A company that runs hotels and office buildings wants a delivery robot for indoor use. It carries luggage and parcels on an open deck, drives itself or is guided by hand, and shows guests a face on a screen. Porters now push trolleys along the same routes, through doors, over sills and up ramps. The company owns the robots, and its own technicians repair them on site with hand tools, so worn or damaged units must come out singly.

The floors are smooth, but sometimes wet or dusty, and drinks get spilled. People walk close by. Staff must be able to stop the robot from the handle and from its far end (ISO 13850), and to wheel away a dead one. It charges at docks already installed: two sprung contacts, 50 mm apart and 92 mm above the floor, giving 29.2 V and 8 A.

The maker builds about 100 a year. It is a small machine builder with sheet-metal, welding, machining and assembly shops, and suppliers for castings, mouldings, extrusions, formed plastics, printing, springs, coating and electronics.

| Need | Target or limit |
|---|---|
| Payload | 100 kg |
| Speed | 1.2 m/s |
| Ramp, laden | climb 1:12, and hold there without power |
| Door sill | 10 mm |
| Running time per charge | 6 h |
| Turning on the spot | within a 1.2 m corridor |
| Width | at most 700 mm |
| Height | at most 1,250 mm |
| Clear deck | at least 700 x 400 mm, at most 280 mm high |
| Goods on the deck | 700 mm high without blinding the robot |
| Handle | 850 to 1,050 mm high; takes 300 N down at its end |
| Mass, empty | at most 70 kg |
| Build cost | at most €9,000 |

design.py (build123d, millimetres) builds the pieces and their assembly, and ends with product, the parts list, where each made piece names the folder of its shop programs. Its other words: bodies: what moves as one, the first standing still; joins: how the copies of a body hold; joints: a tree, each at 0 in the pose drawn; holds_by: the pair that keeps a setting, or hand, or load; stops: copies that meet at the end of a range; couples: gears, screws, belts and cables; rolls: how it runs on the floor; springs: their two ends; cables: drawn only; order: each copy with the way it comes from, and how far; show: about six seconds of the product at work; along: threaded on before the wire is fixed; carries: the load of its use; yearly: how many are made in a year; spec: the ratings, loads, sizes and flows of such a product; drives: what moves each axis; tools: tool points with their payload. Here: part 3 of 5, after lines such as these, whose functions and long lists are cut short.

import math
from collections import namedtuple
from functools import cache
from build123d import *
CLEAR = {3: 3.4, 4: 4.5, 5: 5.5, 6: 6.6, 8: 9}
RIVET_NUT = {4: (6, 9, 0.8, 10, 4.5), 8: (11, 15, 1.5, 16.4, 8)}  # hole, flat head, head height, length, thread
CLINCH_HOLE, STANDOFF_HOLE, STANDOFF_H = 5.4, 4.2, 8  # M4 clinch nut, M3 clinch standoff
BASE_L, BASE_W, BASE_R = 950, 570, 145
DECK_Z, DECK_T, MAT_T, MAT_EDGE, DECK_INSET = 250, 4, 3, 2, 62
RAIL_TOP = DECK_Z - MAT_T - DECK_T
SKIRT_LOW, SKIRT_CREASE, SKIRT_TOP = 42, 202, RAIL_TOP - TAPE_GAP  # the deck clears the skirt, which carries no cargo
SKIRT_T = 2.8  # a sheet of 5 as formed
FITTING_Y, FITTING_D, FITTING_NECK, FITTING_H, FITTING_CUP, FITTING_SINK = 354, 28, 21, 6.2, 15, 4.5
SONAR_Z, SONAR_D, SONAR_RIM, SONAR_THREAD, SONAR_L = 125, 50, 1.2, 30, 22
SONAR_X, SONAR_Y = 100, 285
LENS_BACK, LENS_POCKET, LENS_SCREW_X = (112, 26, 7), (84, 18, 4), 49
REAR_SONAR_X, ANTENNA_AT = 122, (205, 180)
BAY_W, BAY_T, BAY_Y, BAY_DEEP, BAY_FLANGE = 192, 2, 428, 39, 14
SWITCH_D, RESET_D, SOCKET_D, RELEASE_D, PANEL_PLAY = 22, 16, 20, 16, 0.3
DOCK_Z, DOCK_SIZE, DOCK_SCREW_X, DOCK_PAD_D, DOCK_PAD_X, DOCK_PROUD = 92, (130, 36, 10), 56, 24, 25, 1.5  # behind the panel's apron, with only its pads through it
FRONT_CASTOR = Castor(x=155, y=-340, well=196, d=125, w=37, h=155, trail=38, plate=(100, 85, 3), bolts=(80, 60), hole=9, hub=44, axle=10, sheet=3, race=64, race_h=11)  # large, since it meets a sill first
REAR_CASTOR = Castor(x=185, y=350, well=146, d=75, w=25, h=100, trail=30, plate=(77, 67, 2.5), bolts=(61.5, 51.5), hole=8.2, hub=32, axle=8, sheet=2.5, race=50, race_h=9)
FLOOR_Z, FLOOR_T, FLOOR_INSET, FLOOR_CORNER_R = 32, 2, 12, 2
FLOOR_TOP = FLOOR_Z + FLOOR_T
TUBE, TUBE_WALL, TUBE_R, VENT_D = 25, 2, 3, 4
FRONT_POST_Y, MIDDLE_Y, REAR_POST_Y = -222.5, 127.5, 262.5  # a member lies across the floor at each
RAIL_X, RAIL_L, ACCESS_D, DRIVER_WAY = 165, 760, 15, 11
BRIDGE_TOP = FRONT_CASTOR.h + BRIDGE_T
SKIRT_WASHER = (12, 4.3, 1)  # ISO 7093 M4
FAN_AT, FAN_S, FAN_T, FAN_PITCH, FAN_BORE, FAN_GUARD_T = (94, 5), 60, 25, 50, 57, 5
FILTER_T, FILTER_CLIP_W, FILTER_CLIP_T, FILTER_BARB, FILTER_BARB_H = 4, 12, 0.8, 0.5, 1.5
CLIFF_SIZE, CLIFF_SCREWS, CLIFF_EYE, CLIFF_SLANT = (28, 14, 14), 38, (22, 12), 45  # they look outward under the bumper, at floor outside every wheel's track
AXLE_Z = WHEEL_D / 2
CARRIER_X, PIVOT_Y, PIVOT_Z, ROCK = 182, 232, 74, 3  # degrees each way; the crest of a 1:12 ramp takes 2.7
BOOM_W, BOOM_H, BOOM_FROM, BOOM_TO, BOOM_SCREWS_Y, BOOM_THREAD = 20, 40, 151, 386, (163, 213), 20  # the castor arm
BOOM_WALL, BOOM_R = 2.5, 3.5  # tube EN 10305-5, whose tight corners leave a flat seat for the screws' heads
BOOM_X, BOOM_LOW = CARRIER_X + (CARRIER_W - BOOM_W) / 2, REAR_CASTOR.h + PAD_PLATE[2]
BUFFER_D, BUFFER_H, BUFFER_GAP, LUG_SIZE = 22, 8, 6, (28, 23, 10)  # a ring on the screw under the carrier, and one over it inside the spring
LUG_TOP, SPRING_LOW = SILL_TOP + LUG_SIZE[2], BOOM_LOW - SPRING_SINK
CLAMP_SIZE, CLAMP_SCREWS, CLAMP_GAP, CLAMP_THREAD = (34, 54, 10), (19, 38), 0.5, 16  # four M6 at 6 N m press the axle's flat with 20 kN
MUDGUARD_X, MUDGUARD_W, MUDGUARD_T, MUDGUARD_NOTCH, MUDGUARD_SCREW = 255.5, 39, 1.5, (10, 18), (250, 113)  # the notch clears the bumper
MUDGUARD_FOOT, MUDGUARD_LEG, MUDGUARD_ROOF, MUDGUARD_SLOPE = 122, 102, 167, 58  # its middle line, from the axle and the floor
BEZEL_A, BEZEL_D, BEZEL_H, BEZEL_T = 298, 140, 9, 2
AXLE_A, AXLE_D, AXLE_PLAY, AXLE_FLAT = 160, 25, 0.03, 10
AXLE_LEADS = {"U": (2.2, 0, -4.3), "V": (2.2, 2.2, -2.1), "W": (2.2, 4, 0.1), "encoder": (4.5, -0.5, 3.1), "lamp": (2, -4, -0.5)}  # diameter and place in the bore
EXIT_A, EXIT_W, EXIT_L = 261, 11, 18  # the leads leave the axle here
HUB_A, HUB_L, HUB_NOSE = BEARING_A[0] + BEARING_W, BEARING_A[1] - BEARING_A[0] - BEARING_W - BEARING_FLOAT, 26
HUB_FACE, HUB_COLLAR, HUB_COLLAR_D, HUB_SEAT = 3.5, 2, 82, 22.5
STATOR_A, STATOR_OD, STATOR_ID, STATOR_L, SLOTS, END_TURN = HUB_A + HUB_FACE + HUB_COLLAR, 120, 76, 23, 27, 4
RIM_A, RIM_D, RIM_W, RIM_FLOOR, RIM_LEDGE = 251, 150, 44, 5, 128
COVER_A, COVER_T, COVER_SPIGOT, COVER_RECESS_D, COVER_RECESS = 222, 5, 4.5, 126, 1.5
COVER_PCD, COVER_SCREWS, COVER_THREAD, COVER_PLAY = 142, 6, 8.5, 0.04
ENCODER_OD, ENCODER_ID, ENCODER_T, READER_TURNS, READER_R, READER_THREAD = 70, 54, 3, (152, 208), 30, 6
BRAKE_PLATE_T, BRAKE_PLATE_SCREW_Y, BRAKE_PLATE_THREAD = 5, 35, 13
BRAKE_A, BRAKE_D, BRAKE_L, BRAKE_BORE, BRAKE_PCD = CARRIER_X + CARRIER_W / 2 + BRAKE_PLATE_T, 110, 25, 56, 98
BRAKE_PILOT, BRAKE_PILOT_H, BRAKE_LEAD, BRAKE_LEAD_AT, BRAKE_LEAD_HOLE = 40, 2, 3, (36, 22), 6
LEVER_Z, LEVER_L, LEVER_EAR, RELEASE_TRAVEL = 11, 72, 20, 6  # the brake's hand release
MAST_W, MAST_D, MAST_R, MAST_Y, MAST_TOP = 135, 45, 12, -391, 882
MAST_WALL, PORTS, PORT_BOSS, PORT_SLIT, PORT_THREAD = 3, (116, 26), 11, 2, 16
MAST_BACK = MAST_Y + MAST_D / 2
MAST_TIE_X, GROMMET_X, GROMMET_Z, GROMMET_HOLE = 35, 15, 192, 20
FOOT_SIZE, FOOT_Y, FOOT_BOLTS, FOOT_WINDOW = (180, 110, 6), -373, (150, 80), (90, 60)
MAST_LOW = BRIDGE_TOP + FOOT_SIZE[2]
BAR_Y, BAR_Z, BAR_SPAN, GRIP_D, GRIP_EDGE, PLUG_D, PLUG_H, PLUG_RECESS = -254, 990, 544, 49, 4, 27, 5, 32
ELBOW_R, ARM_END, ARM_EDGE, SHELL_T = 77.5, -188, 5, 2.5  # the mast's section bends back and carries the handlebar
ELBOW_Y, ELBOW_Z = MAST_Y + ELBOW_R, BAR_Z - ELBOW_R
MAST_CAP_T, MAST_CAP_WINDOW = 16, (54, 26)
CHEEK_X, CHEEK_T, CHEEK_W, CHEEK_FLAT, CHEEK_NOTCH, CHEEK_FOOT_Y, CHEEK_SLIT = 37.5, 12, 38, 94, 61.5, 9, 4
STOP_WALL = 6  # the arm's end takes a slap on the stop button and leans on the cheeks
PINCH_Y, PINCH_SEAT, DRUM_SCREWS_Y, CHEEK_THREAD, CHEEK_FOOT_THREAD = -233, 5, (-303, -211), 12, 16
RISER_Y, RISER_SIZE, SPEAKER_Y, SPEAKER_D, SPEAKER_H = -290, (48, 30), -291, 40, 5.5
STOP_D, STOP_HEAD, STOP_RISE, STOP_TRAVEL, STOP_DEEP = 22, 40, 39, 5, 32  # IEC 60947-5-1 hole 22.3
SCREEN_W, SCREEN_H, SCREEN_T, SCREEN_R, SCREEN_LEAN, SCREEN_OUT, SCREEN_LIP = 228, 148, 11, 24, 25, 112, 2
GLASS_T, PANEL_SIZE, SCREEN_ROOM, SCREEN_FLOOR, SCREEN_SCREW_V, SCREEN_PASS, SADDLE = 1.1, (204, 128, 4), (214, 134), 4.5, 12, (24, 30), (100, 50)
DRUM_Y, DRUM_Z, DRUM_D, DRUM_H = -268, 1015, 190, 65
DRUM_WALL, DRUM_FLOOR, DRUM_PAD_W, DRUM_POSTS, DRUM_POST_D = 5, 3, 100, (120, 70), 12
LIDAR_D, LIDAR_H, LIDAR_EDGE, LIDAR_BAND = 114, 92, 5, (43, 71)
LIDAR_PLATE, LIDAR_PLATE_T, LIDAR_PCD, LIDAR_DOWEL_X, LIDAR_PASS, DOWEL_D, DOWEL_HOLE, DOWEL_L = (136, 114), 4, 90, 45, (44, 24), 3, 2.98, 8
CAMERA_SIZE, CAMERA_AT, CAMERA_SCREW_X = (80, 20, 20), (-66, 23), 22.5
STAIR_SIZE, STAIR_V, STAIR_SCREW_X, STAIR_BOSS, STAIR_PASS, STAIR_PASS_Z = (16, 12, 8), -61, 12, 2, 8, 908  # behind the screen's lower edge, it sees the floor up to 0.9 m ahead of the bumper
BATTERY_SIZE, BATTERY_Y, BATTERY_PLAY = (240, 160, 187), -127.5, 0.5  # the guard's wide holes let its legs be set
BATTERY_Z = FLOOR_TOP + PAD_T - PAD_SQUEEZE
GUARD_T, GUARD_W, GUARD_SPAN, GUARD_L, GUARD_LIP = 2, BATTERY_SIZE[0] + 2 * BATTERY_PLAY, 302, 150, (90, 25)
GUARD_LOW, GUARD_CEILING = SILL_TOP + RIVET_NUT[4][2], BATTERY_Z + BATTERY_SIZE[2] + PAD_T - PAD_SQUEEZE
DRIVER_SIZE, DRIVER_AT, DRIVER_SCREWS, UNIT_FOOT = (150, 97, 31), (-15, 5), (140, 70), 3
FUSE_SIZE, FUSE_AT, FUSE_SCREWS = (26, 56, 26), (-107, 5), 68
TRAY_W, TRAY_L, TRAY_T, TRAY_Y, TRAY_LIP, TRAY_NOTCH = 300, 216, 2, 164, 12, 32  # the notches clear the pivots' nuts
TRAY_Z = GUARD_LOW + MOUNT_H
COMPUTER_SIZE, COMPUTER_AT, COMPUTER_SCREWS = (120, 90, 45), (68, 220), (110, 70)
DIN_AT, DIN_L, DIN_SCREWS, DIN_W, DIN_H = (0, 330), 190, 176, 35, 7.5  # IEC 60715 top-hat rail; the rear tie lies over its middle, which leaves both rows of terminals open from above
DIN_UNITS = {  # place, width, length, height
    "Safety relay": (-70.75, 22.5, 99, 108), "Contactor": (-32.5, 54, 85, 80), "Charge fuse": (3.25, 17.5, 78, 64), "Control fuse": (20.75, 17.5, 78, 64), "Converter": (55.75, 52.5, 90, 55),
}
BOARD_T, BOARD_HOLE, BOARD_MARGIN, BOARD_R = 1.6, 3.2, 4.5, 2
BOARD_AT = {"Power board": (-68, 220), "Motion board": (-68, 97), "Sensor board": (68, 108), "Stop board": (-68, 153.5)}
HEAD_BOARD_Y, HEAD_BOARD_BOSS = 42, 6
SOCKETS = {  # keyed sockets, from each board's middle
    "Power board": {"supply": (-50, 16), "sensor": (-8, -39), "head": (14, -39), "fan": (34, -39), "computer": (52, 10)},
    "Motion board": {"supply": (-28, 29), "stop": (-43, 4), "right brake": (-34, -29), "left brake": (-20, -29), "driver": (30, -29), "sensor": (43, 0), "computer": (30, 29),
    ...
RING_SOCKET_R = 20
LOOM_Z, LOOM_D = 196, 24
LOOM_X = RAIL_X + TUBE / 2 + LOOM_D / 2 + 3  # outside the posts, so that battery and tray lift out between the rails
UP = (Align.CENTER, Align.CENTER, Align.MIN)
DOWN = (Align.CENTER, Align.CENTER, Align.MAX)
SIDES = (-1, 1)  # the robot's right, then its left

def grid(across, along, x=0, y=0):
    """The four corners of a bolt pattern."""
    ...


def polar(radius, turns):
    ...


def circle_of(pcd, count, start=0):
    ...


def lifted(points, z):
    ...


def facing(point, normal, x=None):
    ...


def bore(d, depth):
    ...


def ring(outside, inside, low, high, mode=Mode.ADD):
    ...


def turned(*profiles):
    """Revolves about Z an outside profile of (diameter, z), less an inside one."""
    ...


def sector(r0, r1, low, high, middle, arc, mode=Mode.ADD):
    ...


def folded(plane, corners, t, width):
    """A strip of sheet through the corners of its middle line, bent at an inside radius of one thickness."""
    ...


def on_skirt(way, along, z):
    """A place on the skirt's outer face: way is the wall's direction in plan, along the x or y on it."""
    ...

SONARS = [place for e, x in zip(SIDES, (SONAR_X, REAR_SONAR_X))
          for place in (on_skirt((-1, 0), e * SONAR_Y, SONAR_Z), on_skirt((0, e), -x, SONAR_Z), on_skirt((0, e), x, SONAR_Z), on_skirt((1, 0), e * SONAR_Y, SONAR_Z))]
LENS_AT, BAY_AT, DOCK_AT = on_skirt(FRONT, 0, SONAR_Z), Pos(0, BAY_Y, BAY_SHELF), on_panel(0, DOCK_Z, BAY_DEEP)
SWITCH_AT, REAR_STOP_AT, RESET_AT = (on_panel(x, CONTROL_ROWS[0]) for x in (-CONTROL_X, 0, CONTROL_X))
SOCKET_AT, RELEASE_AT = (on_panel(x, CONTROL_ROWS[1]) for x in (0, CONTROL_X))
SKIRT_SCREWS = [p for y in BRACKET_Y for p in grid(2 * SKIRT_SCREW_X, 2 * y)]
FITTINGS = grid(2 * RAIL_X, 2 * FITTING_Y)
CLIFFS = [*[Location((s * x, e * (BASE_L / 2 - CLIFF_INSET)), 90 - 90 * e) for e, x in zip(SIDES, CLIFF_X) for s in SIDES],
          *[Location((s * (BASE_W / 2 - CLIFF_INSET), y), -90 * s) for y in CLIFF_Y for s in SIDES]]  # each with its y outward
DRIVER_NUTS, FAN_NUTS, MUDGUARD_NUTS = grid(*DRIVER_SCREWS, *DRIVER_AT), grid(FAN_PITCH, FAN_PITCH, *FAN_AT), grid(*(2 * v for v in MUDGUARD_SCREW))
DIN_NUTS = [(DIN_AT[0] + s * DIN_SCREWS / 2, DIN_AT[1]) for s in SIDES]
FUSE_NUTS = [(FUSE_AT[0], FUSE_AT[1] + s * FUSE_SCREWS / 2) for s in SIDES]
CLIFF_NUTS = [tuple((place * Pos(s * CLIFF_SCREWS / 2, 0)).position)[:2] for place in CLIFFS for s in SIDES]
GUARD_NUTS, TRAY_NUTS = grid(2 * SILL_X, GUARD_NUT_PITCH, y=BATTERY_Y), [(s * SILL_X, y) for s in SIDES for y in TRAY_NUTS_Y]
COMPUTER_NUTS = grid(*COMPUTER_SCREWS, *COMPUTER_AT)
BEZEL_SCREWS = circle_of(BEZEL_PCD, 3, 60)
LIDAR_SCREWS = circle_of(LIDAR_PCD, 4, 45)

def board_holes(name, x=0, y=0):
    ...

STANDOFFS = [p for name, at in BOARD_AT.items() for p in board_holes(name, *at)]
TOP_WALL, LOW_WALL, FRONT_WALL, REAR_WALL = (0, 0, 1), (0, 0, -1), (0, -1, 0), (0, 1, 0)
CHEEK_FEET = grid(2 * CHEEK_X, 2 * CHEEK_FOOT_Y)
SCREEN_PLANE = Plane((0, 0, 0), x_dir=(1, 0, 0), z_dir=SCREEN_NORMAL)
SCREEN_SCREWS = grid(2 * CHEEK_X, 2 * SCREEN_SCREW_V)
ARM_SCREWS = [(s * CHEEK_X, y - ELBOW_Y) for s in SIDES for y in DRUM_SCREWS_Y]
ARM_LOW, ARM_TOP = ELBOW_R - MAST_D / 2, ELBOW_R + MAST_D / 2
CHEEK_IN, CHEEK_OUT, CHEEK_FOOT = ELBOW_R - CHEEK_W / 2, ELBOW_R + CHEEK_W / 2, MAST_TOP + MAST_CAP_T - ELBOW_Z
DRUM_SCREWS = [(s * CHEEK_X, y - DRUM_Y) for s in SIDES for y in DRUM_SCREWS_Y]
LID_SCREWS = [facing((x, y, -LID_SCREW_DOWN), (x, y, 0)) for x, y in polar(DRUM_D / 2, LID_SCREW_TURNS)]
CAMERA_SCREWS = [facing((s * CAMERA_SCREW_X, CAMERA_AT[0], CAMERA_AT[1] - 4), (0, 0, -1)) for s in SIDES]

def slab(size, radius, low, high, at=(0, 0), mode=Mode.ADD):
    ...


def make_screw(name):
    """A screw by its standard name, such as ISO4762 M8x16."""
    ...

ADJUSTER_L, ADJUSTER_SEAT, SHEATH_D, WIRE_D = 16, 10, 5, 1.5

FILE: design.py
def make_sonar():
    with BuildPart() as sonar:
        turned([(SONAR_THREAD - 2, -SONAR_L), (SONAR_THREAD, 1 - SONAR_L), (SONAR_THREAD, 0), (SONAR_D, 0), (SONAR_D, SONAR_RIM)])
        fillet(sonar.edges().group_by(Axis.Z)[-1], 1)
    return sonar.part


SWITCH_DEEP, RESET_DEEP, SOCKET_DEEP, RELEASE_DEEP, DOCK_DEEP = 45, 26, 18, 45, BAY_T + DOCK_SIZE[2]
RELEASE_ROD, RELEASE_SLIDER, RELEASE_WIRES, RELEASE_GRIP = 6, (11, -24, -16), 3, (44, 10, 16, 26)
SWITCH_W, SPINDLE_D, SPINDLE_SQUARE, KNOB_SEAT = 42, 10, 6, 9.5


def make_main_switch():
    """Goes through the panel from behind."""
    with BuildPart() as switch:
        slab((SWITCH_W, SWITCH_W), 6, -SWITCH_DEEP, -BAY_T)
        ring(SWITCH_D, SPINDLE_D, -BAY_T, 9)
        add(make_switch_spindle(0.1), mode=Mode.SUBTRACT)
    return switch.part


def make_switch_spindle(play=0):
    """Its cam is shut in behind the neck; the knob is pressed onto its square."""
    cam, low, high = SPINDLE_D + 6 + play, -12 - play, -6 + play
    with BuildPart() as spindle:
        turned([(cam, low), (cam, high), (SPINDLE_D + play, high), (SPINDLE_D + play, KNOB_SEAT)])
        slab((SPINDLE_SQUARE + 0.04,) * 2, 1, KNOB_SEAT, KNOB_SEAT + 10)
    return spindle.part


def make_switch_knob():
    with BuildPart() as knob:
        turned([(32, KNOB_SEAT), (30, 14)])
        slab((9, 29), 4, 12, 22)
        slab((SPINDLE_SQUARE,) * 2, 1, KNOB_SEAT, KNOB_SEAT + 11, mode=Mode.SUBTRACT)
    return knob.part


def make_reset_button():
    with BuildPart() as button:
        turned([(RESET_D - 2, -RESET_DEEP), (RESET_D - 2, -14), (RESET_D, -14), (RESET_D, 0), (RESET_D + 3, 0), (RESET_D + 1, 1.5)])
        ring(13, 12, 0.5, 2, Mode.SUBTRACT)
    return button.part


def make_charge_socket():
    with BuildPart() as socket:
        turned([(SOCKET_D - 4, -SOCKET_DEEP), (SOCKET_D - 4, -11), (SOCKET_D, -11), (SOCKET_D, 0), (SOCKET_D + 4, 0), (SOCKET_D + 4, 2), (SOCKET_D, 2), (SOCKET_D, 8)])
        ring(SOCKET_D - 3, SOCKET_D - 6, -1, 8, Mode.SUBTRACT)
        with Locations(*lifted(circle_of(8, 3), 8)):  # the battery's side is female, so that nothing live is bare
            bore(2.6, 9)
    return socket.part


def make_release_body():
    d, low, high = RELEASE_SLIDER
    with BuildPart() as body:
        turned([(RELEASE_D - 1, -RELEASE_DEEP), (RELEASE_D - 1, -14), (RELEASE_D, -14), (RELEASE_D, 0), (RELEASE_D + 6, 0), (RELEASE_D + 4, 3)],
               [(d + 0.2, low), (d + 0.2, high + RELEASE_TRAVEL), (RELEASE_ROD + 0.2, high + RELEASE_TRAVEL), (RELEASE_ROD + 0.2, 3)])
        with Locations(*[(s * RELEASE_WIRES, 0, low) for s in SIDES]):
            bore(WIRE_D + 0.5, RELEASE_DEEP)
    return body.part


def make_release_handle():
    (d, low, high), (*grip, under, top) = RELEASE_SLIDER, RELEASE_GRIP
    with BuildPart() as handle:
        turned([(d, low), (d, high), (RELEASE_ROD, high), (RELEASE_ROD, under)])
        slab(grip, 4, under, top)
        fillet(handle.edges().group_by(Axis.Z)[-1], 2)
    return handle.part


def make_dock_block():
    with BuildPart() as block:
        slab(DOCK_SIZE[:2], 8, -DOCK_DEEP, -BAY_T)
        with Locations(*[(s * DOCK_SCREW_X, 0) for s in SIDES]):
            Hole(CLEAR[4] / 2)
        with Locations(*[(s * DOCK_PAD_X, 0) for s in SIDES]):
            add(make_dock_contact(), mode=Mode.SUBTRACT)
    return block.part


def make_dock_contact():
    foot = -BAY_T - DOCK_SIZE[2] / 2  # moulded into the block
    with BuildPart() as contact:
        turned([(DOCK_PAD_D + 4, foot), (DOCK_PAD_D + 4, foot + 2), (DOCK_PAD_D, foot + 2), (DOCK_PAD_D, 0), (DOCK_PAD_D - 2 * DOCK_PROUD, DOCK_PROUD)])
    return contact.part


def make_cliff_sensor():
    with BuildPart() as sensor:
        slab((CLIFF_SCREWS + 9, 9), 4, 0, UNIT_FOOT)
        slab(CLIFF_SIZE[:2], 1, 0, CLIFF_SIZE[2])
        with Locations(*[(s * CLIFF_SCREWS / 2, 0) for s in SIDES]):
            Hole(CLEAR[4] / 2)
        with Locations(*[(s * 6, -1) for s in SIDES]):
            Cylinder(3, 8, rotation=(CLIFF_SLANT, 0, 0), mode=Mode.SUBTRACT)
    return sensor.part


def make_antenna():
    with BuildPart() as antenna:
        slab((60, 16), 2, 0, 1)
        slab((10, 6), 1, 1, 3)
    return antenna.part


BATTERY_PORTS, BATTERY_PORT_Z, BATTERY_PORT_OUT = {"power": -100, "data": -70}, 112, 8


def make_battery():
    w, length, h = BATTERY_SIZE
    with BuildPart() as battery:
        slab((w, length), 8, 0, h)
        fillet(battery.edges().group_by(Axis.Z)[-1], 3)
        with Locations(*[(x, length / 2, BATTERY_PORT_Z) for x in BATTERY_PORTS.values()]):  # keyed sockets: XT60 and CAN
            Box(18, 2 * BATTERY_PORT_OUT, 11)
        with Locations(*[(s * w / 2, 0, h - 25) for s in SIDES]):  # hand holds
            Box(16, 80, 20, mode=Mode.SUBTRACT)
    return battery.part


DRIVER_PLUG = 8
DRIVER_PORTS = {"right motor": (-30, -9), "left motor": (30, -1), "right encoder": (-30, 5), "left encoder": (30, -15), "power": (-30, 38), "bus": (10, 38), "torque off": (-10, 22)}


def make_motor_driver():
    w, length, h = DRIVER_SIZE
    with BuildPart() as driver:
        slab((w, length), 3, 0, UNIT_FOOT)
        slab((w - 22, length), 3, UNIT_FOOT, h)
        with Locations(*[(s * (w / 2 - 11), 7 * k, UNIT_FOOT) for s in SIDES for k in range(-5, 6)]):  # cooling fins
            Box(20, 4, h, align=UP, mode=Mode.SUBTRACT)
        with Locations(*lifted(DRIVER_PORTS.values(), h)):
            Box(22, 11, DRIVER_PLUG, align=UP)
        with Locations(*grid(*DRIVER_SCREWS)):
            Hole(CLEAR[4] / 2)
    return driver.part


COMPUTER_PORT_Z, COMPUTER_PLUG = 30, 4
COMPUTER_PORTS = {name: 12 * k - 42 for k, name in enumerate(("power", "bus", "antenna 1", "stair", "lidar", "camera", "screen", "antenna 2"))}


def make_computer():
    w, length, h = COMPUTER_SIZE
    with BuildPart() as computer:
        slab((w, length), 3, 0, UNIT_FOOT)
        slab((w - 20, length), 3, UNIT_FOOT, h)
        with Locations(*[(7 * k, 0, h) for k in range(-6, 7)]):  # heat sink
            Box(4.5, length, 12, align=DOWN, mode=Mode.SUBTRACT)
        with Locations((0, -length / 2, COMPUTER_PORT_Z)):  # a ledge with the sockets
            Box(w, 36, h, align=UP, mode=Mode.SUBTRACT)
        with Locations(*[(x, 9 - length / 2, COMPUTER_PORT_Z) for x in COMPUTER_PORTS.values()]):
            Box(10, 11, COMPUTER_PLUG, align=UP)
        with Locations(*grid(*COMPUTER_SCREWS)):
            Hole(CLEAR[4] / 2)
    return computer.part


def make_fan():
    with BuildPart() as fan:
        slab((FAN_S, FAN_S), 4, 0, FAN_T)
        ring(FAN_BORE, 31, 0, FAN_T, Mode.SUBTRACT)
        with PolarLocations(22, 3):  # struts
            Box(16, 3, 3, align=UP)
        with Locations((0, 0, 14)):
            with PolarLocations(20, 7):  # blades
                Box(13, 16, 1.2, rotation=(40, 0, 0))
        with Locations(*grid(FAN_PITCH, FAN_PITCH)):
            Hole(CLEAR[4] / 2)
    return fan.part


def make_fan_guard():
    with BuildPart() as guard:
        slab((FAN_S, FAN_S), 4, 0, FAN_GUARD_T)
        for d in range(FAN_BORE, 20, -12):
            ring(d, d - 9, 0, FAN_GUARD_T, Mode.SUBTRACT)
        with PolarLocations(0, 2, 45, 180):
            Box(FAN_S, 2, FAN_GUARD_T, align=UP)
        with Locations(*grid(FAN_PITCH, FAN_PITCH)):
            Hole(CLEAR[4] / 2)
        with PolarLocations(FAN_S / 2, 2):  # the filter's clips catch here
            Box(2 * FILTER_BARB, FILTER_CLIP_W + 1, FILTER_BARB_H, align=UP, mode=Mode.SUBTRACT)
    return guard.part


def make_fan_filter():
    edge, ledge = FAN_S / 2, FILTER_BARB_H - FAN_GUARD_T
    with BuildPart() as pad:
        slab((FAN_S, FAN_S), 4, 0, FILTER_T)
        with BuildSketch(Plane.XZ):
            Polygon((edge, FILTER_T), (edge, ledge), (edge - FILTER_BARB, ledge), (edge, ledge - 1), (edge + FILTER_CLIP_T, ledge - 1), (edge + FILTER_CLIP_T, FILTER_T), align=None)
            mirror(about=Plane.YZ)
        extrude(amount=FILTER_CLIP_W / 2, both=True)
        with Locations(*grid(FAN_S, FAN_S)):  # room for the screws' heads
            Hole(12)
    return pad.part


def make_fuse_holder():
    with BuildPart() as holder:
        slab((FUSE_SIZE[0], FUSE_SCREWS + 12), 4, 0, UNIT_FOOT)
        slab(FUSE_SIZE[:2], 4, UNIT_FOOT, FUSE_SIZE[2])
        with Locations(*[(0, s * FUSE_SCREWS / 2) for s in SIDES]):
            Hole(CLEAR[4] / 2)
    return holder.part


def make_din_rail():
    with BuildPart() as rail:
        folded(Plane.XZ, [(-DIN_W / 2, DIN_H - 0.5), (-13, DIN_H - 0.5), (-13, 0.5), (13, 0.5), (13, DIN_H - 0.5), (DIN_W / 2, DIN_H - 0.5)], 1, DIN_L)
        with Locations(*[(0, s * DIN_SCREWS / 2) for s in SIDES]):
            Hole(CLEAR[4] / 2)
    return rail.part


DIN_STEP = 22  # the terminals lie on a step at each end of a rail unit


def rail_unit(_, width, length, height):
    with BuildPart() as unit:
        with Locations((0, 0, 3)):
            Box(length, width - 0.2, height + DIN_H - 3, align=UP)
        with Locations(*[(s * length / 2, 0, height + DIN_H) for s in SIDES]):
            Box(2 * DIN_STEP, width, 2 * DIN_STEP, mode=Mode.SUBTRACT)
        with Locations((0, 0, DIN_H)):  # its foot snaps over the rail's flanges
            Box(DIN_W, width, 1, align=DOWN, mode=Mode.SUBTRACT)
            Box(DIN_W - 1.4, width, DIN_H, align=DOWN, mode=Mode.SUBTRACT)
    return unit.part


def make_control_fuse():
    return rail_unit(*DIN_UNITS["Control fuse"])


def make_converter():
    return rail_unit(*DIN_UNITS["Converter"])


def make_charge_fuse():
    return rail_unit(*DIN_UNITS["Charge fuse"])


def make_contactor():
    return rail_unit(*DIN_UNITS["Contactor"])


def make_safety_relay():
    return rail_unit(*DIN_UNITS["Safety relay"])


# ---- Bought units of the head
def make_lidar():
    with BuildPart() as lidar:
        Cylinder(LIDAR_D / 2, LIDAR_H, align=UP)
        fillet(lidar.edges().group_by(Axis.Z)[-1], LIDAR_EDGE)
        ring(LIDAR_D + 1, LIDAR_D - 6, *LIDAR_BAND, Mode.SUBTRACT)
        with Locations(*lifted(LIDAR_SCREWS, 8)):
            bore(4, 8)
        with Locations((-LIDAR_DOWEL_X, 0, 5)):
            bore(DOWEL_D + 0.05, 5)
        slab((DOWEL_D + 2, DOWEL_D + 0.05), 1.5, 0, 5, (LIDAR_DOWEL_X, 0), Mode.SUBTRACT)
    return lidar.part


def make_camera():
    with BuildPart() as camera:
        Box(*CAMERA_SIZE, align=UP)
        fillet(camera.edges().filter_by(Axis.Y), 4)
        with Locations(*[facing((x, -CAMERA_SIZE[1] / 2, CAMERA_SIZE[2] / 2), FRONT_WALL) for x in (-27, 0, 27)]):
            bore(10, 1.5)
        with Locations(*[(s * CAMERA_SCREW_X, 0, 5) for s in SIDES]):
            bore(3, 5)
    return camera.part


def make_stair_sensor():
    """z = 0 on its bosses; it looks toward -y."""
    with BuildPart() as sensor:
        slab((2 * STAIR_SCREW_X + 8, STAIR_SIZE[1]), 3, -UNIT_FOOT, 0)
        slab(STAIR_SIZE[:2], 1, -STAIR_SIZE[2], 0)
        with Locations(*[(s * STAIR_SCREW_X, 0) for s in SIDES]):
            Hole(BOARD_HOLE / 2)
        with Locations(facing((0, -STAIR_SIZE[1] / 2, -STAIR_SIZE[2] / 2), FRONT_WALL)):
            bore(5, 1)
    return sensor.part


def make_touch_screen():
    with BuildPart() as screen:
        slab((SCREEN_W - 2 * SCREEN_LIP, SCREEN_H - 2 * SCREEN_LIP), SCREEN_R - SCREEN_LIP, -GLASS_T, 0)
        slab(PANEL_SIZE[:2], 2, -GLASS_T - PANEL_SIZE[2], -GLASS_T)
    return screen.part


SPEAKER_RIM, SPEAKER_RIM_H, SPEAKER_TRAY, SPEAKER_FLOOR, SPEAKER_CUP, SPEAKER_VENT = 2.6, 0.7, 3, 32.6, 17, 3.5


def make_speaker_basket():
    a, b, g = SPEAKER_D / 2 - SPEAKER_RIM - 0.8, SPEAKER_FLOOR / 2, -SPEAKER_RIM_H
    with BuildPart() as basket:
        with BuildSketch(Plane.XZ):  # 0.5 mm sheet, pressed to a tray with a flat rim
            with BuildLine():
                Polyline((0, -SPEAKER_TRAY), (b, -SPEAKER_TRAY), (a, g), (SPEAKER_D / 2, g), (SPEAKER_D / 2, g - 0.5), (a + 0.5, g - 0.5), (b + 0.4, -SPEAKER_TRAY - 0.5), (0, -SPEAKER_TRAY - 0.5), close=True)
            make_face()
        revolve(axis=Axis.Z)
        with PolarLocations((SPEAKER_CUP + SPEAKER_FLOOR) / 4, 6):
            Cylinder(SPEAKER_VENT / 2, 100, mode=Mode.SUBTRACT)
        with Locations((0, 0, -SPEAKER_H)):
            Cylinder(SPEAKER_CUP / 2, SPEAKER_H - SPEAKER_TRAY, align=UP)  # the magnet in its cup
        fillet(basket.edges().group_by(Axis.Z)[0], 0.5)
    return basket.part


def make_speaker_cone():
    a, g, c = SPEAKER_D / 2 - SPEAKER_RIM, -SPEAKER_RIM_H, SPEAKER_CUP * 0.36
    roll, low = 0.07 * SPEAKER_D, -SPEAKER_TRAY + 0.6
    with BuildPart() as cone:
        with BuildSketch(Plane.XZ):  # rim, roll, cone and dome: one curve drawn twice, 0.25 mm apart
            with BuildLine():
                for up in (0, 0.25):
                    Line((a - 0.02, g + up), (a - 0.8, g + up))
                    ThreePointArc((a - 0.8, g + up), (a - 0.8 - roll / 2, g + up + 0.1 * roll), (a - 0.8 - roll, g + up))
                    Line((a - 0.8 - roll, g + up), (c, low + up))
                    ThreePointArc((c, low + up), (c / 2, low + up + 0.19 * c), (0, low + up + 0.25 * c))
                Line((a - 0.02, g), (a - 0.02, g + 0.25))
                Line((0, low + 0.25 * c), (0, low + 0.25 * c + 0.25))
            make_face()
        revolve(axis=Axis.Z)
    return cone.part


def make_speaker_gasket():
    with BuildPart() as gasket:
        Cylinder(SPEAKER_D / 2, SPEAKER_RIM_H, align=DOWN)
        Cylinder(SPEAKER_D / 2 - SPEAKER_RIM, SPEAKER_RIM_H, align=DOWN, mode=Mode.SUBTRACT)
    return gasket.part


def make_speaker_terminals():
    wide = (SPEAKER_FLOOR - SPEAKER_CUP) / 2 - 0.6
    with BuildPart() as terminals:
        with Locations((0, -(SPEAKER_FLOOR + SPEAKER_CUP) / 4, -SPEAKER_TRAY - 0.5)):
            Box(SPEAKER_CUP * 0.38, wide, 0.6, align=DOWN)
        with Locations((-SPEAKER_CUP * 0.1, -(SPEAKER_FLOOR + SPEAKER_CUP) / 4, -SPEAKER_TRAY - 1.1), (SPEAKER_CUP * 0.1, -(SPEAKER_FLOOR + SPEAKER_CUP) / 4, -SPEAKER_TRAY - 1.1)):
            Cylinder(min(wide, SPEAKER_CUP * 0.2) * 0.4, 0.2, align=DOWN)  # solder
    return terminals.part


STOP_COLLAR, STOP_COLLAR_H, STOP_HEAD_H, STOP_STEM, STOP_NECK = 29.5, 11, 19, 0.82 * STOP_D, 13
STOP_NUT, STOP_NUT_H, STOP_PANEL, STOP_BLOCK_W, STOP_SOCKET = 29, 6, 2, 20, (8, 14)


def make_stop_body():
    with BuildPart() as body:
        Cylinder(STOP_COLLAR / 2, STOP_COLLAR_H, align=UP)
        fillet(body.edges().group_by(Axis.Z)[-1], 1.2)
        Cylinder(STOP_D / 2, STOP_NECK, align=DOWN)
        with Locations((0, 0, STOP_COLLAR_H)):  # the head's stem slides here
            bore(STOP_STEM + 0.3, STOP_TRAVEL + 1)
    return body.part


def make_stop_head():
    with BuildPart() as head:
        with Locations((0, 0, STOP_RISE)):
            Cylinder(STOP_HEAD / 2, STOP_HEAD_H, align=DOWN)
        fillet(head.edges().group_by(Axis.Z)[-1], STOP_HEAD_H / 2)
        fillet(head.edges().group_by(Axis.Z)[0], 1.5)
        with Locations((0, 0, STOP_COLLAR_H - 0.8)):
            Cylinder(STOP_STEM / 2, STOP_RISE - STOP_COLLAR_H - 2, align=UP)
    return head.part


def make_stop_nut():
    with BuildPart() as nut:
        ring(STOP_NUT, STOP_D, -STOP_PANEL - STOP_NUT_H, -STOP_PANEL)
        with PolarLocations(STOP_NUT / 2, 12):
            Hole(0.05 * STOP_NUT)
    return nut.part


def make_stop_contacts():
    """It takes a keyed plug, so that no driver has to reach it."""
    with BuildPart() as contacts:
        slab((STOP_COLLAR, STOP_COLLAR), 2, -STOP_NECK - 6, -STOP_NECK)  # coupling on the body's end
        slab((STOP_BLOCK_W, STOP_COLLAR), 2, -STOP_DEEP, -STOP_NECK - 6)
        slab(STOP_SOCKET, 1, -STOP_DEEP, 1 - STOP_DEEP, mode=Mode.SUBTRACT)
    return contacts.part


# ---- Cargo
CASE_SIZE, CASE_AT, CASE_R, CASE_RIB, CASE_WHEEL, CASE_LOCK_X = (660, 276, 444), (-8, -184), 35, 21, 68, 212
CASE_FRAME, CASE_CAP, CASE_CAP_W, CASE_CAP_T, CASE_RIVET, CASE_TAG = 26, 80, 52, 1.5, 5, (60, 66)  # the tag's height and arc
CASE_TAG_AT = Pos(CASE_R - CASE_SIZE[0] / 2, CASE_R - CASE_SIZE[1] / 2, CASE_SIZE[2] / 2)
CARD_T = 4
CARTONS = {"Large carton": ((380, 320, 318), (-3, 150), 0), "Small carton": ((280, 208, 235), (-14, 174), 12)}  # size, place, turn
CASE_WHEELS = [(CASE_SIZE[0] / 2 + 4, y, CASE_SIZE[2] / 2 + z) for y, z in grid(CASE_SIZE[1] - 44, CASE_SIZE[2] - 96)]


def corner_caps():
    """Riveted caps on the suitcase's corners; those at the foot end carry the rollers."""
    length, deep, high = CASE_SIZE
    with BuildPart() as caps:
        with Locations((0, 0, high / 2)):
            Box(*(v + 2 * CASE_CAP_T for v in CASE_SIZE))
        fillet(caps.edges(), CASE_R + CASE_CAP_T)
        with BuildSketch(Plane.XZ):
            with Locations((-length / 2, 0), (-length / 2, high)):
                Circle(CASE_CAP)
            with Locations((length / 2, 0), (length / 2, high)):
                RectangleRounded(1.5 * CASE_CAP, 2.8 * CASE_CAP, CASE_R)
        extrude(amount=deep, both=True, mode=Mode.INTERSECT)
        Box(2 * length, deep - 2 * CASE_CAP_W, 3 * high, mode=Mode.SUBTRACT)
    return caps.part


def tag_frame():
    """A riveted frame round the name tag."""
    high, arc = CASE_TAG[0] / 2 + CASE_RIVET + 1, CASE_TAG[1] + 20
    with BuildPart() as frame:
        sector(CASE_R - 3, CASE_R + CASE_CAP_T, -high, high, 225, arc)
        add(make_suitcase_tag(), mode=Mode.SUBTRACT)
    return frame.part


def make_suitcase():
    length, deep, high = CASE_SIZE
    handles = (Location((-20, high - 4)), Location((4 - length / 2, high / 2), 90))
    with BuildPart() as case:
        Box(*CASE_SIZE, align=UP)
        fillet(case.edges(), CASE_R)
        with BuildSketch(*[Plane.XY.offset(high / 2 + k * CASE_RIB) for k in range(-8, 9)]):  # grooves round each shell
            Rectangle(length + 2, deep + 2)
            RectangleRounded(length - 4, deep - 4, CASE_R - 2, mode=Mode.SUBTRACT)
            Rectangle(2 * length, 2 * CASE_FRAME + CASE_RIB, mode=Mode.SUBTRACT)
        extrude(amount=2.5, both=True, mode=Mode.SUBTRACT)
        with BuildSketch(*[Plane.XZ.offset(s * (CASE_FRAME + k * CASE_RIB)) for s in SIDES for k in (1, 2, 3)]):  # and along its top and bottom
            with Locations((0, high / 2)):
                Rectangle(length + 2, high + 2)
                RectangleRounded(length - 4, high - 4, CASE_R - 2, mode=Mode.SUBTRACT)
                Rectangle(2 * length, high - 2 * CASE_R - CASE_RIB, mode=Mode.SUBTRACT)
        extrude(amount=2.5, both=True, mode=Mode.SUBTRACT)
        with BuildSketch(*[Plane.XZ.offset(k * CASE_FRAME) for k in (-1, 0, 1)]):  # the seam, and the edges of the frame beside it
            with Locations((0, high / 2)):
                Rectangle(length + 2, high + 2)
                RectangleRounded(length - 6, high - 6, CASE_R - 3, mode=Mode.SUBTRACT)
        extrude(amount=1.5, both=True, mode=Mode.SUBTRACT)
        add(corner_caps())
        on_end = [facing((-length / 2, y, high / 2 + z), (-1, 0, 0)) for across, up in ((deep - 2 * CASE_CAP_W + 14, high - 2 * CASE_CAP + 26), (1.4 * CASE_FRAME, high - 2 * CASE_CAP), (1.4 * CASE_FRAME, CASE_CAP)) for y, z in grid(across, up)]
        on_top = [Pos(x, y, high) for along, across in ((length - 2 * CASE_CAP_W, deep - 2 * CASE_CAP_W + 14), (length - 2 * CASE_CAP, 1.4 * CASE_FRAME), (3 * CASE_CAP, 1.4 * CASE_FRAME)) for x, y in grid(along, across)]
        on_tag = [CASE_TAG_AT * facing((x, y, s * (CASE_TAG[0] + CASE_RIVET + 1) / 2), (x, y, 0)) for s in SIDES for x, y in polar(CASE_R, [225 + e * CASE_TAG[1] / 2 for e in SIDES])]
        add(CASE_TAG_AT * tag_frame())
        with Locations(*on_end, *on_top, *on_tag):
            Cylinder(CASE_RIVET / 2, CASE_RIVET)
        with BuildSketch(Plane.XZ):  # carrying handles
            with Locations(*handles):
                RectangleRounded(170, 52, 22)
                RectangleRounded(130, 32, 12, mode=Mode.SUBTRACT)
        extrude(amount=13, both=True)
        with BuildSketch(Plane.XZ):  # and their mounts
            with Locations(*[handle * Pos(s * 82, 0) for handle in handles for s in SIDES]):
                RectangleRounded(40, 24, 6)
        extrude(amount=15, both=True)
        with Locations(*CASE_WHEELS):
            Cylinder(CASE_WHEEL / 2 + 6, 50, rotation=(90, 0, 0), mode=Mode.SUBTRACT)
            Box(CASE_WHEEL, 10, 16, align=(Align.MAX, Align.CENTER, Align.CENTER))
            Cylinder(10, 12, rotation=(90, 0, 0), mode=Mode.SUBTRACT)
    return case.part


def make_suitcase_wheel():
    with BuildPart() as wheel:
        Cylinder(CASE_WHEEL / 2, 44)
        fillet(wheel.edges().filter_by(GeomType.CIRCLE), 4)
        ring(CASE_WHEEL + 1, 20, -5, 5, Mode.SUBTRACT)
        with PolarLocations(17, 6):
            Hole(4.5)
    return wheel.part


def make_suitcase_tag():
    with BuildPart() as tag:
        sector(CASE_R, CASE_R + CASE_CAP_T, -CASE_TAG[0] / 2, CASE_TAG[0] / 2, 225, CASE_TAG[1])
    return tag.part


def make_suitcase_lock():
    with BuildPart() as lock:
        slab((42, 76), 8, 0, 9)
        fillet(lock.edges().group_by(Axis.Z)[-1], 3)
        slab((24, 68), 4, 9, 13, (4, 0))  # the latch, with three dials
        with Locations(*[(4, 10 * k, 8) for k in range(3)]):
            Cylinder(7, 5, rotation=(90, 0, 0))
    return lock.part


def make_carton(size):
    with BuildPart() as carton:
        Box(*size, align=UP)
        fillet(carton.edges(), 3)
        with Locations((0, 0, CARD_T)):
            Box(*(v - 2 * CARD_T for v in size), align=UP, mode=Mode.SUBTRACT)
        with Locations((0, 0, size[2])):  # where the flaps meet
            Box(size[0] - 2 * CARD_T, 1, 2 * CARD_T, mode=Mode.SUBTRACT)
    return carton.part


# ---- Where the copies stand
def on_axle(side, station, x=0, y=0):
    """The wheel's own frame at a station: z outward, x up."""
    return facing((side * station, 0, AXLE_Z), (side, 0, 0), (0, 0, 1)) * Pos(x, y)


def on_axles(station, points=((0, 0),), turn=Rot()):
    return [on_axle(s, station, *p) * turn for s in SIDES for p in points]


def on_pivots(out, way=1):
    """On each rocker's pivot, so far outward from the carrier's middle; z points outward (1) or inward."""
    return [facing((s * (CARRIER_X + out), PIVOT_Y, PIVOT_Z), (way * s, 0, 0), (0, 1, 0)) for s in SIDES]


def on_sides(x, y, z, turn=Rot()):
    """A place on each side, with its x outward."""
    return [Pos(s * x, y, z) * Rot(0, 0, 90 - 90 * s) * turn for s in SIDES]


def pair(x, *ys):
    return [(s * x, y) for s in SIDES for y in ys]


def level(points, z, turn=Rot(), frame=Pos()):
    return [frame * Pos(x, y, z) * turn for x, y in points]


FLIP, ALONG_Y, TRAILING, UPRIGHT = Rot(180, 0, 0), Rot(0, 0, 90), Rot(0, 0, -90), Rot(0, 90, 0)
ENDS = (Rot(0, 0, 180), Rot())  # front, rear
ELBOW_AT, DRUM_AT = Pos(0, ELBOW_Y, ELBOW_Z), Pos(0, DRUM_Y, DRUM_Z)
LIDAR_AT = DRUM_AT * Pos(0, 0, DRUM_H)
SCREEN_AT = ELBOW_AT * SCREEN_PLANE.offset(SCREEN_OUT).location
STOP_AT = facing((0, ARM_END, BAR_Z), REAR_WALL, (0, 0, 1))
SPEAKER_AT = Pos(0, SPEAKER_Y, ELBOW_Z + ARM_LOW + SHELL_T) * FLIP
BEHIND_SKIRT, BEHIND_PANEL = (Pos(0, 0, -t) * FLIP for t in (SKIRT_T, BAY_T))
BRACKETS = [Pos(math.copysign(RAIL_X + TUBE / 2, x), y, SKIRT_TOP - SKIRT_T) * Rot(0, 0, 0 if x > 0 else 180) for x, y in SKIRT_SCREWS]
FRONT_NUTS, REAR_NUTS = ([p for at in pair(c.x, c.y) for p in grid(*c.bolts, *at)] for c in (FRONT_CASTOR, REAR_CASTOR))
FRONT_CASTORS, REAR_CASTORS = (level(pair(c.x, c.y), c.h) for c in (FRONT_CASTOR, REAR_CASTOR))
SPRINGS = pair(CARRIER_X, MIDDLE_Y)
BUFFERS = level(SPRINGS, LUG_TOP) + level(SPRINGS, SPRING_LOW + BUFFER_GAP)
CLAMP_LOW = AXLE_Z - AXLE_FLAT - CLAMP_SIZE[2]
STAIR_AT = SCREEN_AT * Pos(0, STAIR_V, -SCREEN_T - STAIR_BOSS)
STOPS = {"emergency stop": (STOP_AT, STOP_WALL), "rear emergency stop": (REAR_STOP_AT, BAY_T)}  # place and wall
FOOT_NUTS = grid(*FOOT_BOLTS, y=FOOT_Y)
MAST_TIES = [facing((s * MAST_TIE_X, MAST_BACK, RAIL_TOP - TUBE / 2), REAR_WALL) for s in SIDES]
ANTENNAS = [on_skirt((s, 0), *ANTENNA_AT) * BEHIND_SKIRT for s in SIDES]
FRONT_BOARD_AT = LENS_AT * Pos(0, 0, -SKIRT_T - LENS_BACK[2] - BOARD_T)
BOARD_PLACE = {**{name: Pos(*at, TRAY_Z + STANDOFF_H) for name, at in BOARD_AT.items()}, "Head board": DRUM_AT * Pos(0, HEAD_BOARD_Y, DRUM_FLOOR + HEAD_BOARD_BOSS)}
DIN_PLACE = {name: Pos(DIN_AT[0] + unit[0], DIN_AT[1], FLOOR_TOP) * TRAILING for name, unit in DIN_UNITS.items()}

LOOM_CLIPS = [*[facing((x, y, LOOM_Z), (x, 0, 0), (0, 0, 1)) for x, y in pair(RAIL_X + TUBE / 2, FRONT_POST_Y, REAR_POST_Y)],
              *[facing((s * (CHEEK_X - CHEEK_T / 2), MAST_Y, MAST_TOP + MAST_CAP_T + 12), (-s, 0, 0), (0, 1, 0)) for s in SIDES]]  # the mast's cables hang from the last two

SCREWS = {  # standard name and places
    "Castor screw": ("ISO4762 M8x16", [place for c, nuts in ((FRONT_CASTOR, FRONT_NUTS), (REAR_CASTOR, REAR_NUTS)) for place in level(nuts, c.h - c.plate[2], FLIP)]),
    "Arm screw": ("ISO4762 M8x20", level(pair(BOOM_X, *BOOM_SCREWS_Y), BOOM_LOW + BOOM_WALL)),
    "Clamp screw": ("ISO4762 M6x25", level([p for s in SIDES for p in grid(*CLAMP_SCREWS, s * CARRIER_X)], CLAMP_LOW, FLIP)),
    "Mudguard screw": ("ISO7380 M4x8", level(MUDGUARD_NUTS, FLOOR_TOP + MUDGUARD_T)),
    "Brake plate screw": ("ISO10642 M6x16", on_axles(BRAKE_A, [(0, s * BRAKE_PLATE_SCREW_Y) for s in SIDES])),
    "Brake screw": ("ISO4762 M5x30", on_axles(BRAKE_A + BRAKE_L, circle_of(BRAKE_PCD, 3))),
    "Wheel cover screw": ("ISO4762 M4x12", on_axles(RIM_A - COVER_T, circle_of(COVER_PCD, COVER_SCREWS), FLIP)),

    "Reader screw": ("ISO7380 M3x6", on_axles(HUB_A + HUB_FACE - 1.2, polar(READER_R, READER_TURNS), FLIP)),
    "Bezel screw": ("ISO7380 M3x10", on_axles(BEZEL_A + BEZEL_T + BOARD_T, BEZEL_SCREWS)),
    "Guard screw": ("ISO4762 M4x16", level(GUARD_NUTS, GUARD_LOW + GUARD_T)),
    "Driver screw": ("ISO7380 M4x8", level(DRIVER_NUTS, FLOOR_TOP + UNIT_FOOT)),
    "Fan screw": ("ISO7380 M4x35", level(FAN_NUTS, FLOOR_TOP + FAN_T + FAN_GUARD_T)),
    "DIN rail screw": ("ISO7380 M4x6", level(DIN_NUTS, FLOOR_TOP + 1)),
    "Fuse holder screw": ("ISO7380 M4x8", level(FUSE_NUTS, FLOOR_TOP + UNIT_FOOT)),
    "Cliff sensor screw": ("ISO7380 M4x8", level(CLIFF_NUTS, FLOOR_TOP + UNIT_FOOT)),
    "Tray screw": ("ISO7380 M4x6", level(TRAY_NUTS, TRAY_Z + TRAY_T)),
    "Computer screw": ("ISO7380 M4x8", level(COMPUTER_NUTS, TRAY_Z + TRAY_T + UNIT_FOOT)),
    "Board screw": ("ISO7380 M3x6", level(STANDOFFS, TRAY_Z + STANDOFF_H + BOARD_T)),
    "Mast screw": ("ISO4762 M6x20", level(grid(*PORTS, y=MAST_Y), BRIDGE_TOP, FLIP)),
    "Foot screw": ("ISO4762 M8x20", level(FOOT_NUTS, MAST_LOW)),
    "Mast tie screw": ("ISO7380 M8x20", [place * Pos(0, 0, RIVET_NUT[8][2] + TUBE_WALL) for place in MAST_TIES]),
    "Skirt screw": ("ISO7380 M4x10", level(SKIRT_SCREWS, SKIRT_TOP + SKIRT_WASHER[2])),
    "Lens screw": ("ISO7380 M3x8", level([(s * LENS_SCREW_X, 0) for s in SIDES], 0, FLIP, FRONT_BOARD_AT)),
    "Dock screw": ("ISO7380 M4x20", level(pair(DOCK_SCREW_X, 0), 0, frame=DOCK_AT)),
    "Deck screw": ("ISO7380 M8x20", level(FITTINGS, DECK_Z - FITTING_SINK)),
    "Cheek screw": ("ISO10642 M6x30", level(CHEEK_FEET, MAST_TOP, FLIP, Pos(0, MAST_Y))),
    "Mast cap screw": ("ISO4762 M6x30", level(grid(*PORTS, y=MAST_Y), MAST_TOP + MAST_CAP_T)),
    "Pinch screw": ("ISO4762 M5x30", level([(s * CHEEK_X, PINCH_Y) for s in SIDES], ELBOW_Z + CHEEK_IN + PINCH_SEAT, FLIP)),
    "Head cover screw": ("ISO7380 M4x10", level(ARM_SCREWS, ARM_LOW, FLIP, ELBOW_AT)),
    "Drum screw": ("ISO7380 M4x16", level(DRUM_SCREWS, DRUM_FLOOR, frame=DRUM_AT)),
    "Screen screw": ("ISO4762 M4x40", level(SCREEN_SCREWS, CHEEK_NOTCH - SCREEN_OUT, FLIP, SCREEN_AT)),
    "Stair sensor screw": ("TAPPING 2.9x9.5", level(pair(STAIR_SCREW_X, 0), -UNIT_FOOT, FLIP, STAIR_AT)),
    "Camera screw": ("ISO7380 M3x8", [DRUM_AT * place for place in CAMERA_SCREWS]),
    "Head board screw": ("TAPPING 2.9x9.5", level(board_holes("Head board"), BOARD_T, frame=BOARD_PLACE["Head board"])),
    "Lidar screw": ("ISO7380 M4x10", level(LIDAR_SCREWS, -LIDAR_PLATE_T, FLIP, LIDAR_AT)),
    "Lidar plate screw": ("ISO7380 M4x10", level(grid(*DRUM_POSTS), 0, frame=LIDAR_AT)),
    "Lid screw": ("TAPPING 2.9x13", [LIDAR_AT * place for place in LID_SCREWS]),
}
LOCKED = [f"{name} screw" for name in ("Castor", "Arm", "Spring", "Clamp", "Mudguard", "Brake plate", "Brake", "Wheel cover", "Reader", "Bezel", "Guard", "Tray",
                                       "Mast", "Foot", "Mast tie", "Cheek", "Mast cap", "Pinch")]  # these turn or shake: medium-strength thread lock


def each(places, piece):
    return [place * piece for place in places]


def screws(name):
    return each(SCREWS[name][1], make_screw(SCREWS[name][0]))


# ---- Harness
HANDS = ("right", "left")
BEND = 3.7  # a cable's bend radius, in diameters
POWER, SIGNAL, SAFETY, DATA = "red plastic", "grey plastic", "yellow plastic", "blue plastic"


def laid(body, d, corners):
    """Points and directions along straight runs with round corners."""
    points = [Vector(p) for p in corners]
    ways = [(b - a).normalized() for a, b in zip(points, points[1:])]
    through = [(points[0], ways[0])]
    for corner, before, after in zip(points[1:], ways, ways[1:]):
        half = math.radians(before.get_angle(after)) / 2
        reach = BEND * d * max(math.tan(half), 0.3)
        through.append((corner - before * reach, before))
        if half > 0.5:
            through.append((corner + (after - before).normalized() * BEND * d * (1 / math.cos(half) - 1), (before + after).normalized()))
        through.append((corner + after * reach, after))
    return [[body, [round(v, 2) for v in p], [round(v, 3) for v in way]] for p, way in [*through, (points[-1], ways[-1])]]


def cable(d, finish, *corners):
    return {"d": d, "finish": finish, "through": laid("chassis", d, corners)}


def rocker_cable(d, finish, hand, on_carrier, on_chassis):
    """Hangs in a free loop between a wheel carrier and the chassis."""
    return {"d": d, "finish": finish, "through": laid(f"{hand} carrier", d, on_carrier) + laid("chassis", d, on_chassis)}


def spot(place, *point):
    return (place * Pos(*point)).position


def rise(point, z):
    return [point, (point.X, point.Y, z)]


def fall(point, z):
    return rise(point, z)[::-1]


def hop(d, finish, start, end, z):
    return cable(d, finish, *rise(start, z), *fall(end, z))


def into(place, deep, run=25, x=0, y=0):
    """Ends on the back of a fitting in the skirt or the control panel."""
    return [spot(place, x, y, -deep - run), spot(place, x, y, -deep)]


def down_into(place, deep, z, run=25):
    return [*fall(spot(place, 0, 0, -deep - run), z), spot(place, 0, 0, -deep)]


def socket(board, name):
    return spot(BOARD_PLACE[f"{board} board"], *SOCKETS[f"{board} board"][name], BOARD_T)


def terminal(unit, end, across=0, along=0):
    """On a rail unit's front (1) or rear step."""
    _, _, length, height = DIN_UNITS[unit]
    return spot(DIN_PLACE[unit], end * (length - DIN_STEP) / 2 + along, across, DIN_H + height - DIN_STEP)


def driver_port(name):
    return spot(Pos(*DRIVER_AT, FLOOR_TOP), *DRIVER_PORTS[name], DRIVER_SIZE[2] + DRIVER_PLUG)


def computer_port(name):
    return spot(Pos(*COMPUTER_AT, TRAY_Z + TRAY_T), COMPUTER_PORTS[name], 9 - COMPUTER_SIZE[1] / 2, COMPUTER_PORT_Z + COMPUTER_PLUG)


def battery_port(name):
    return Vector(BATTERY_PORTS[name], BATTERY_Y + BATTERY_SIZE[1] / 2 + BATTERY_PORT_OUT, BATTERY_Z + BATTERY_PORT_Z)


def fuse_stud(end):
    return Vector(FUSE_AT[0], FUSE_AT[1] + end * (FUSE_SIZE[1] / 2 - 10), FLOOR_TOP + FUSE_SIZE[2])


def switch_tail(across, deep):
    """The main switch is wired on the bench; its four tails leave its underside."""
    return spot(SWITCH_AT, across, -SWITCH_W / 2, -deep)


def loom(side, end, x, z, start):
    """A place in the bundle that runs along a top rail, through the clip on a post: power on the right, signals on the left."""
    return [(side * LOOM_X + x, y, LOOM_Z + z) for y in (start, (REAR_POST_Y if end > 0 else FRONT_POST_Y) + end * (40 + side * x))]


def from_tray(point, side, end, x, z, start):
    return [*rise(point, LOOM_Z + z), *loom(side, end, x, z, start)]


def up_mast(side, x, z, top_x, top_y):
    """Through a grommet and up the mast."""
    x, z = side * GROMMET_X + x, GROMMET_Z + z
    return [(x, MAST_BACK + 40, z), (x, MAST_Y - 4 + z - GROMMET_Z, z), (top_x, MAST_Y + top_y, ELBOW_Z + 32)]


def up_riser(x, y, z=0):
    return [(x, ELBOW_Y - 32, BAR_Z + z), (x, RISER_Y + y, BAR_Z + z)]


def wheel_cables(side, hand):
    at = lambda a, x, y: spot(on_axle(side, a), x, y)
    mouth, board = AXLE_A - 8, STATOR_A - END_TURN - 1
    inner = lambda sweep, x, y: [at(board, HUB_COLLAR_D / 2, y), at(EXIT_A + sweep, x, y), at(mouth, x, y)]
    *phases, encoder, light = AXLE_LEADS.values()
    lamp = BEZEL_A + BEZEL_T + BOARD_T + 1.5
    return [
        *[rocker_cable(lead[0], POWER, hand, inner(7, *lead[1:]), fall(driver_port(f"{hand} motor") + (-5 * side * k, 0, 0), 90)) for k, lead in enumerate(phases, -1)],
        rocker_cable(encoder[0], SIGNAL, hand, inner(23, *encoder[1:]), fall(driver_port(f"{hand} encoder"), 80)),
        rocker_cable(light[0], SIGNAL, hand, [at(lamp, RING_SOCKET_R, 0), at(lamp, 0, 0), at(EXIT_A + 8, 0, 0), at(EXIT_A - 2, *light[1:]), at(mouth, *light[1:])], fall(socket("Sensor", f"{hand} ring"), 125)),
        rocker_cable(BRAKE_LEAD, SAFETY, hand, [at(a, *BRAKE_LEAD_AT) for a in (BRAKE_A, mouth)], fall(socket("Motion", f"{hand} brake"), 120)),
        {"d": 1.5, "finish": SIGNAL, "through": laid(f"{hand} carrier", 1.5, [at(board + 0.5, *polar(r, [turn])[0]) for r, turn in ((42, 28), (40, 60), (40, 90), (40, 120), (36, 143))])},
    ]


def release_cables(side, hand):
    """The sheath from the adjuster on a brake to the release in the control bay, and the wire in it."""
    at, z = lambda a: spot(on_axle(side, a), LEVER_L, 0), AXLE_Z + LEVER_L
    end = into(RELEASE_AT, RELEASE_DEEP, 28, -side * RELEASE_WIRES)
    run = [(side * 100, 0, z), (side * 10, 0, z), (side * 10, REAR_POST_Y, z), *end]
    sheath = laid(f"{hand} carrier", SHEATH_D, [at(BRAKE_A - BRAKE_PLATE_T - ADJUSTER_SEAT), at(RAIL_X + TUBE / 2)]) + laid("chassis", 2 * SHEATH_D, run)
    lever, handle = laid(f"{hand} brake lever", WIRE_D, [at(BRAKE_A + LEVER_Z), at(BRAKE_A)])[0], laid("release handle", WIRE_D, into(RELEASE_AT, -RELEASE_SLIDER[1], x=-side * RELEASE_WIRES))[-1]
    return [{"d": SHEATH_D, "finish": "black plastic", "through": sheath}, {"d": WIRE_D, "finish": "stainless steel", "through": [lever, *sheath, handle]}]


def under_lidar(x, y):
    return spot(LIDAR_AT, x, RISER_Y - DRUM_Y + y)


def behind_screen(x, run):
    return [spot(SCREEN_AT, x, 0, -GLASS_T - PANEL_SIZE[2] - back) for back in (run, 0)]


def bumper_lead(end):
    return Vector(FLOOR_INSET - BASE_W / 2, end * (MUDGUARD_FOOT + 30), SKIRT_LOW + 2)


def cliff_lead(k):
    return spot(CLIFFS[k - 1], 0, 0, FLOOR_TOP + CLIFF_SIZE[2])


def sensor_cable(name, end, x, z, *corners, d=3):
    return cable(d, SIGNAL, *from_tray(socket("Sensor", name), 1, end, x, z, 190 if end > 0 else 25), *corners)


FAN_LEAD = Vector(FAN_AT[0] - 12, FAN_AT[1] + FAN_S / 2, FLOOR_TOP + FAN_T - 4)
CABLES = [
    cable(7, POWER, battery_port("power"), *fall(fuse_stud(-1), BATTERY_Z + BATTERY_PORT_Z)),
    cable(7, POWER, *from_tray(fuse_stud(1), -1, 1, -4, -4, fuse_stud(1).Y), (-110, 350, 145), *fall(switch_tail(9, 34), 145)),
    cable(7, POWER, *rise(terminal("Contactor", -1, -13), 116), *fall(switch_tail(-9, 34), 162)),
    cable(7, POWER, *rise(terminal("Charge fuse", -1), 102), *fall(switch_tail(9, 14), 140)),
    cable(7, POWER, *rise(terminal("Control fuse", -1), 106), *fall(switch_tail(-9, 14), 156)),
    cable(7, POWER, *from_tray(driver_port("power"), -1, 1, 4, -4, driver_port("power").Y), *fall(terminal("Contactor", 1, 8), LOOM_Z - 4)),
    hop(5, POWER, terminal("Control fuse", 1, -4, 4), socket("Power", "supply"), 125),
    hop(5, POWER, terminal("Control fuse", 1, 4), terminal("Converter", 1, 14), 115),
    cable(5, POWER, *rise(terminal("Charge fuse", 1), 140), *into(SOCKET_AT, SOCKET_DEEP, 40, -3, 2)),
    cable(5, POWER, *into(SOCKET_AT, SOCKET_DEEP, 22, 0, -4)[::-1], *into(DOCK_AT, DOCK_DEEP, 60, -DOCK_PAD_X)),
    cable(4, POWER, *rise(terminal("Converter", -1, -16), 156), (-78, 185, 156), *fall(socket("Motion", "supply"), 156)),
    hop(3, POWER, terminal("Converter", -1, 16), socket("Stop", "supply"), 174),
    hop(4, POWER, socket("Power", "computer"), computer_port("power"), 138),
    cable(4, POWER, *rise(socket("Power", "sensor"), 118), (-56, 154, 118), *fall(socket("Sensor", "supply"), 118)),
    cable(2.5, POWER, *rise(socket("Power", "fan"), 126), (0, 150, 126), (0, 60, 126), *fall(FAN_LEAD + (0, 12, 0), 126), FAN_LEAD),
    cable(5, POWER, *from_tray(socket("Power", "head"), -1, -1, 3, 4, 150), *up_mast(-1, 3, 0, -12, -4), *up_riser(-12, 0), (-12, RISER_Y, DRUM_Z + 48), *fall(socket("Head", "supply"), DRUM_Z + 48)),
    cable(4, SAFETY, *from_tray(socket("Stop", "head stop"), -1, -1, -7, 3, 100), *up_mast(-1, -3, 0, -20, -4), (-20, ELBOW_Y - 32, BAR_Z),
          (-20, RISER_Y, BAR_Z + 16), (-8, BAR_Y + 12, BAR_Z + 16), spot(STOP_AT, 0, 0, -STOP_DEEP)),
    cable(4, SAFETY, *rise(socket("Stop", "rear stop"), 200), *into(REAR_STOP_AT, STOP_DEEP - 1, 20)),
    cable(3, SAFETY, *rise(socket("Stop", "release"), 190), (30, DIN_AT[1], 190), *into(RELEASE_AT, RELEASE_DEEP, 14, 0, 4.5)),
    cable(3, SAFETY, *rise(socket("Stop", "reset"), 206), *into(RESET_AT, RESET_DEEP, 16)),
    cable(3, SAFETY, *rise(bumper_lead(-1), LOOM_Z + 7), *[(-LOOM_X - 2.5, y, LOOM_Z + 7) for y in (-110, 80)], *fall(socket("Stop", "front edge"), LOOM_Z + 7)),
    hop(3, SAFETY, bumper_lead(1), socket("Stop", "rear edge"), 176),
    hop(3, SAFETY, socket("Sensor", "guard"), socket("Stop", "guard"), 120),
    hop(5, SAFETY, socket("Stop", "relay inputs"), terminal("Safety relay", 1), 168),
    hop(5, SAFETY, socket("Stop", "relay outputs"), terminal("Safety relay", -1), 177),
    cable(5, SAFETY, *rise(socket("Stop", "contactor"), 146), (-36, 200, 146), *fall(terminal("Contactor", 1, -10), 146)),
    hop(4, SAFETY, socket("Stop", "brakes"), socket("Motion", "stop"), 116),
    hop(3, SAFETY, socket("Stop", "driver"), driver_port("torque off"), 140),
    hop(3, DATA, socket("Motion", "driver"), driver_port("bus"), 112),
    hop(3, DATA, socket("Motion", "sensor"), socket("Sensor", "bus"), 112),
    hop(3, DATA, socket("Motion", "computer"), computer_port("bus"), 133),
    cable(3, DATA, battery_port("data"), *fall(socket("Motion", "battery"), BATTERY_Z + BATTERY_PORT_Z)),
    cable(2.5, SIGNAL, *rise(socket("Motion", "charger"), 176), *into(SOCKET_AT, SOCKET_DEEP, 25, 3, 3)),
    *[c for side, hand in zip(SIDES, HANDS) for c in wheel_cables(side, hand) + release_cables(side, hand)],
    sensor_cable("sonar 1", -1, -7, -5, (120, -258, 180), *down_into(SONARS[0], SONAR_L, 180)),
    sensor_cable("sonar 2", -1, -3, -8, (120, -266, 176), (-SONAR_X, -290, 176), *down_into(SONARS[1], SONAR_L, 176, 14)),
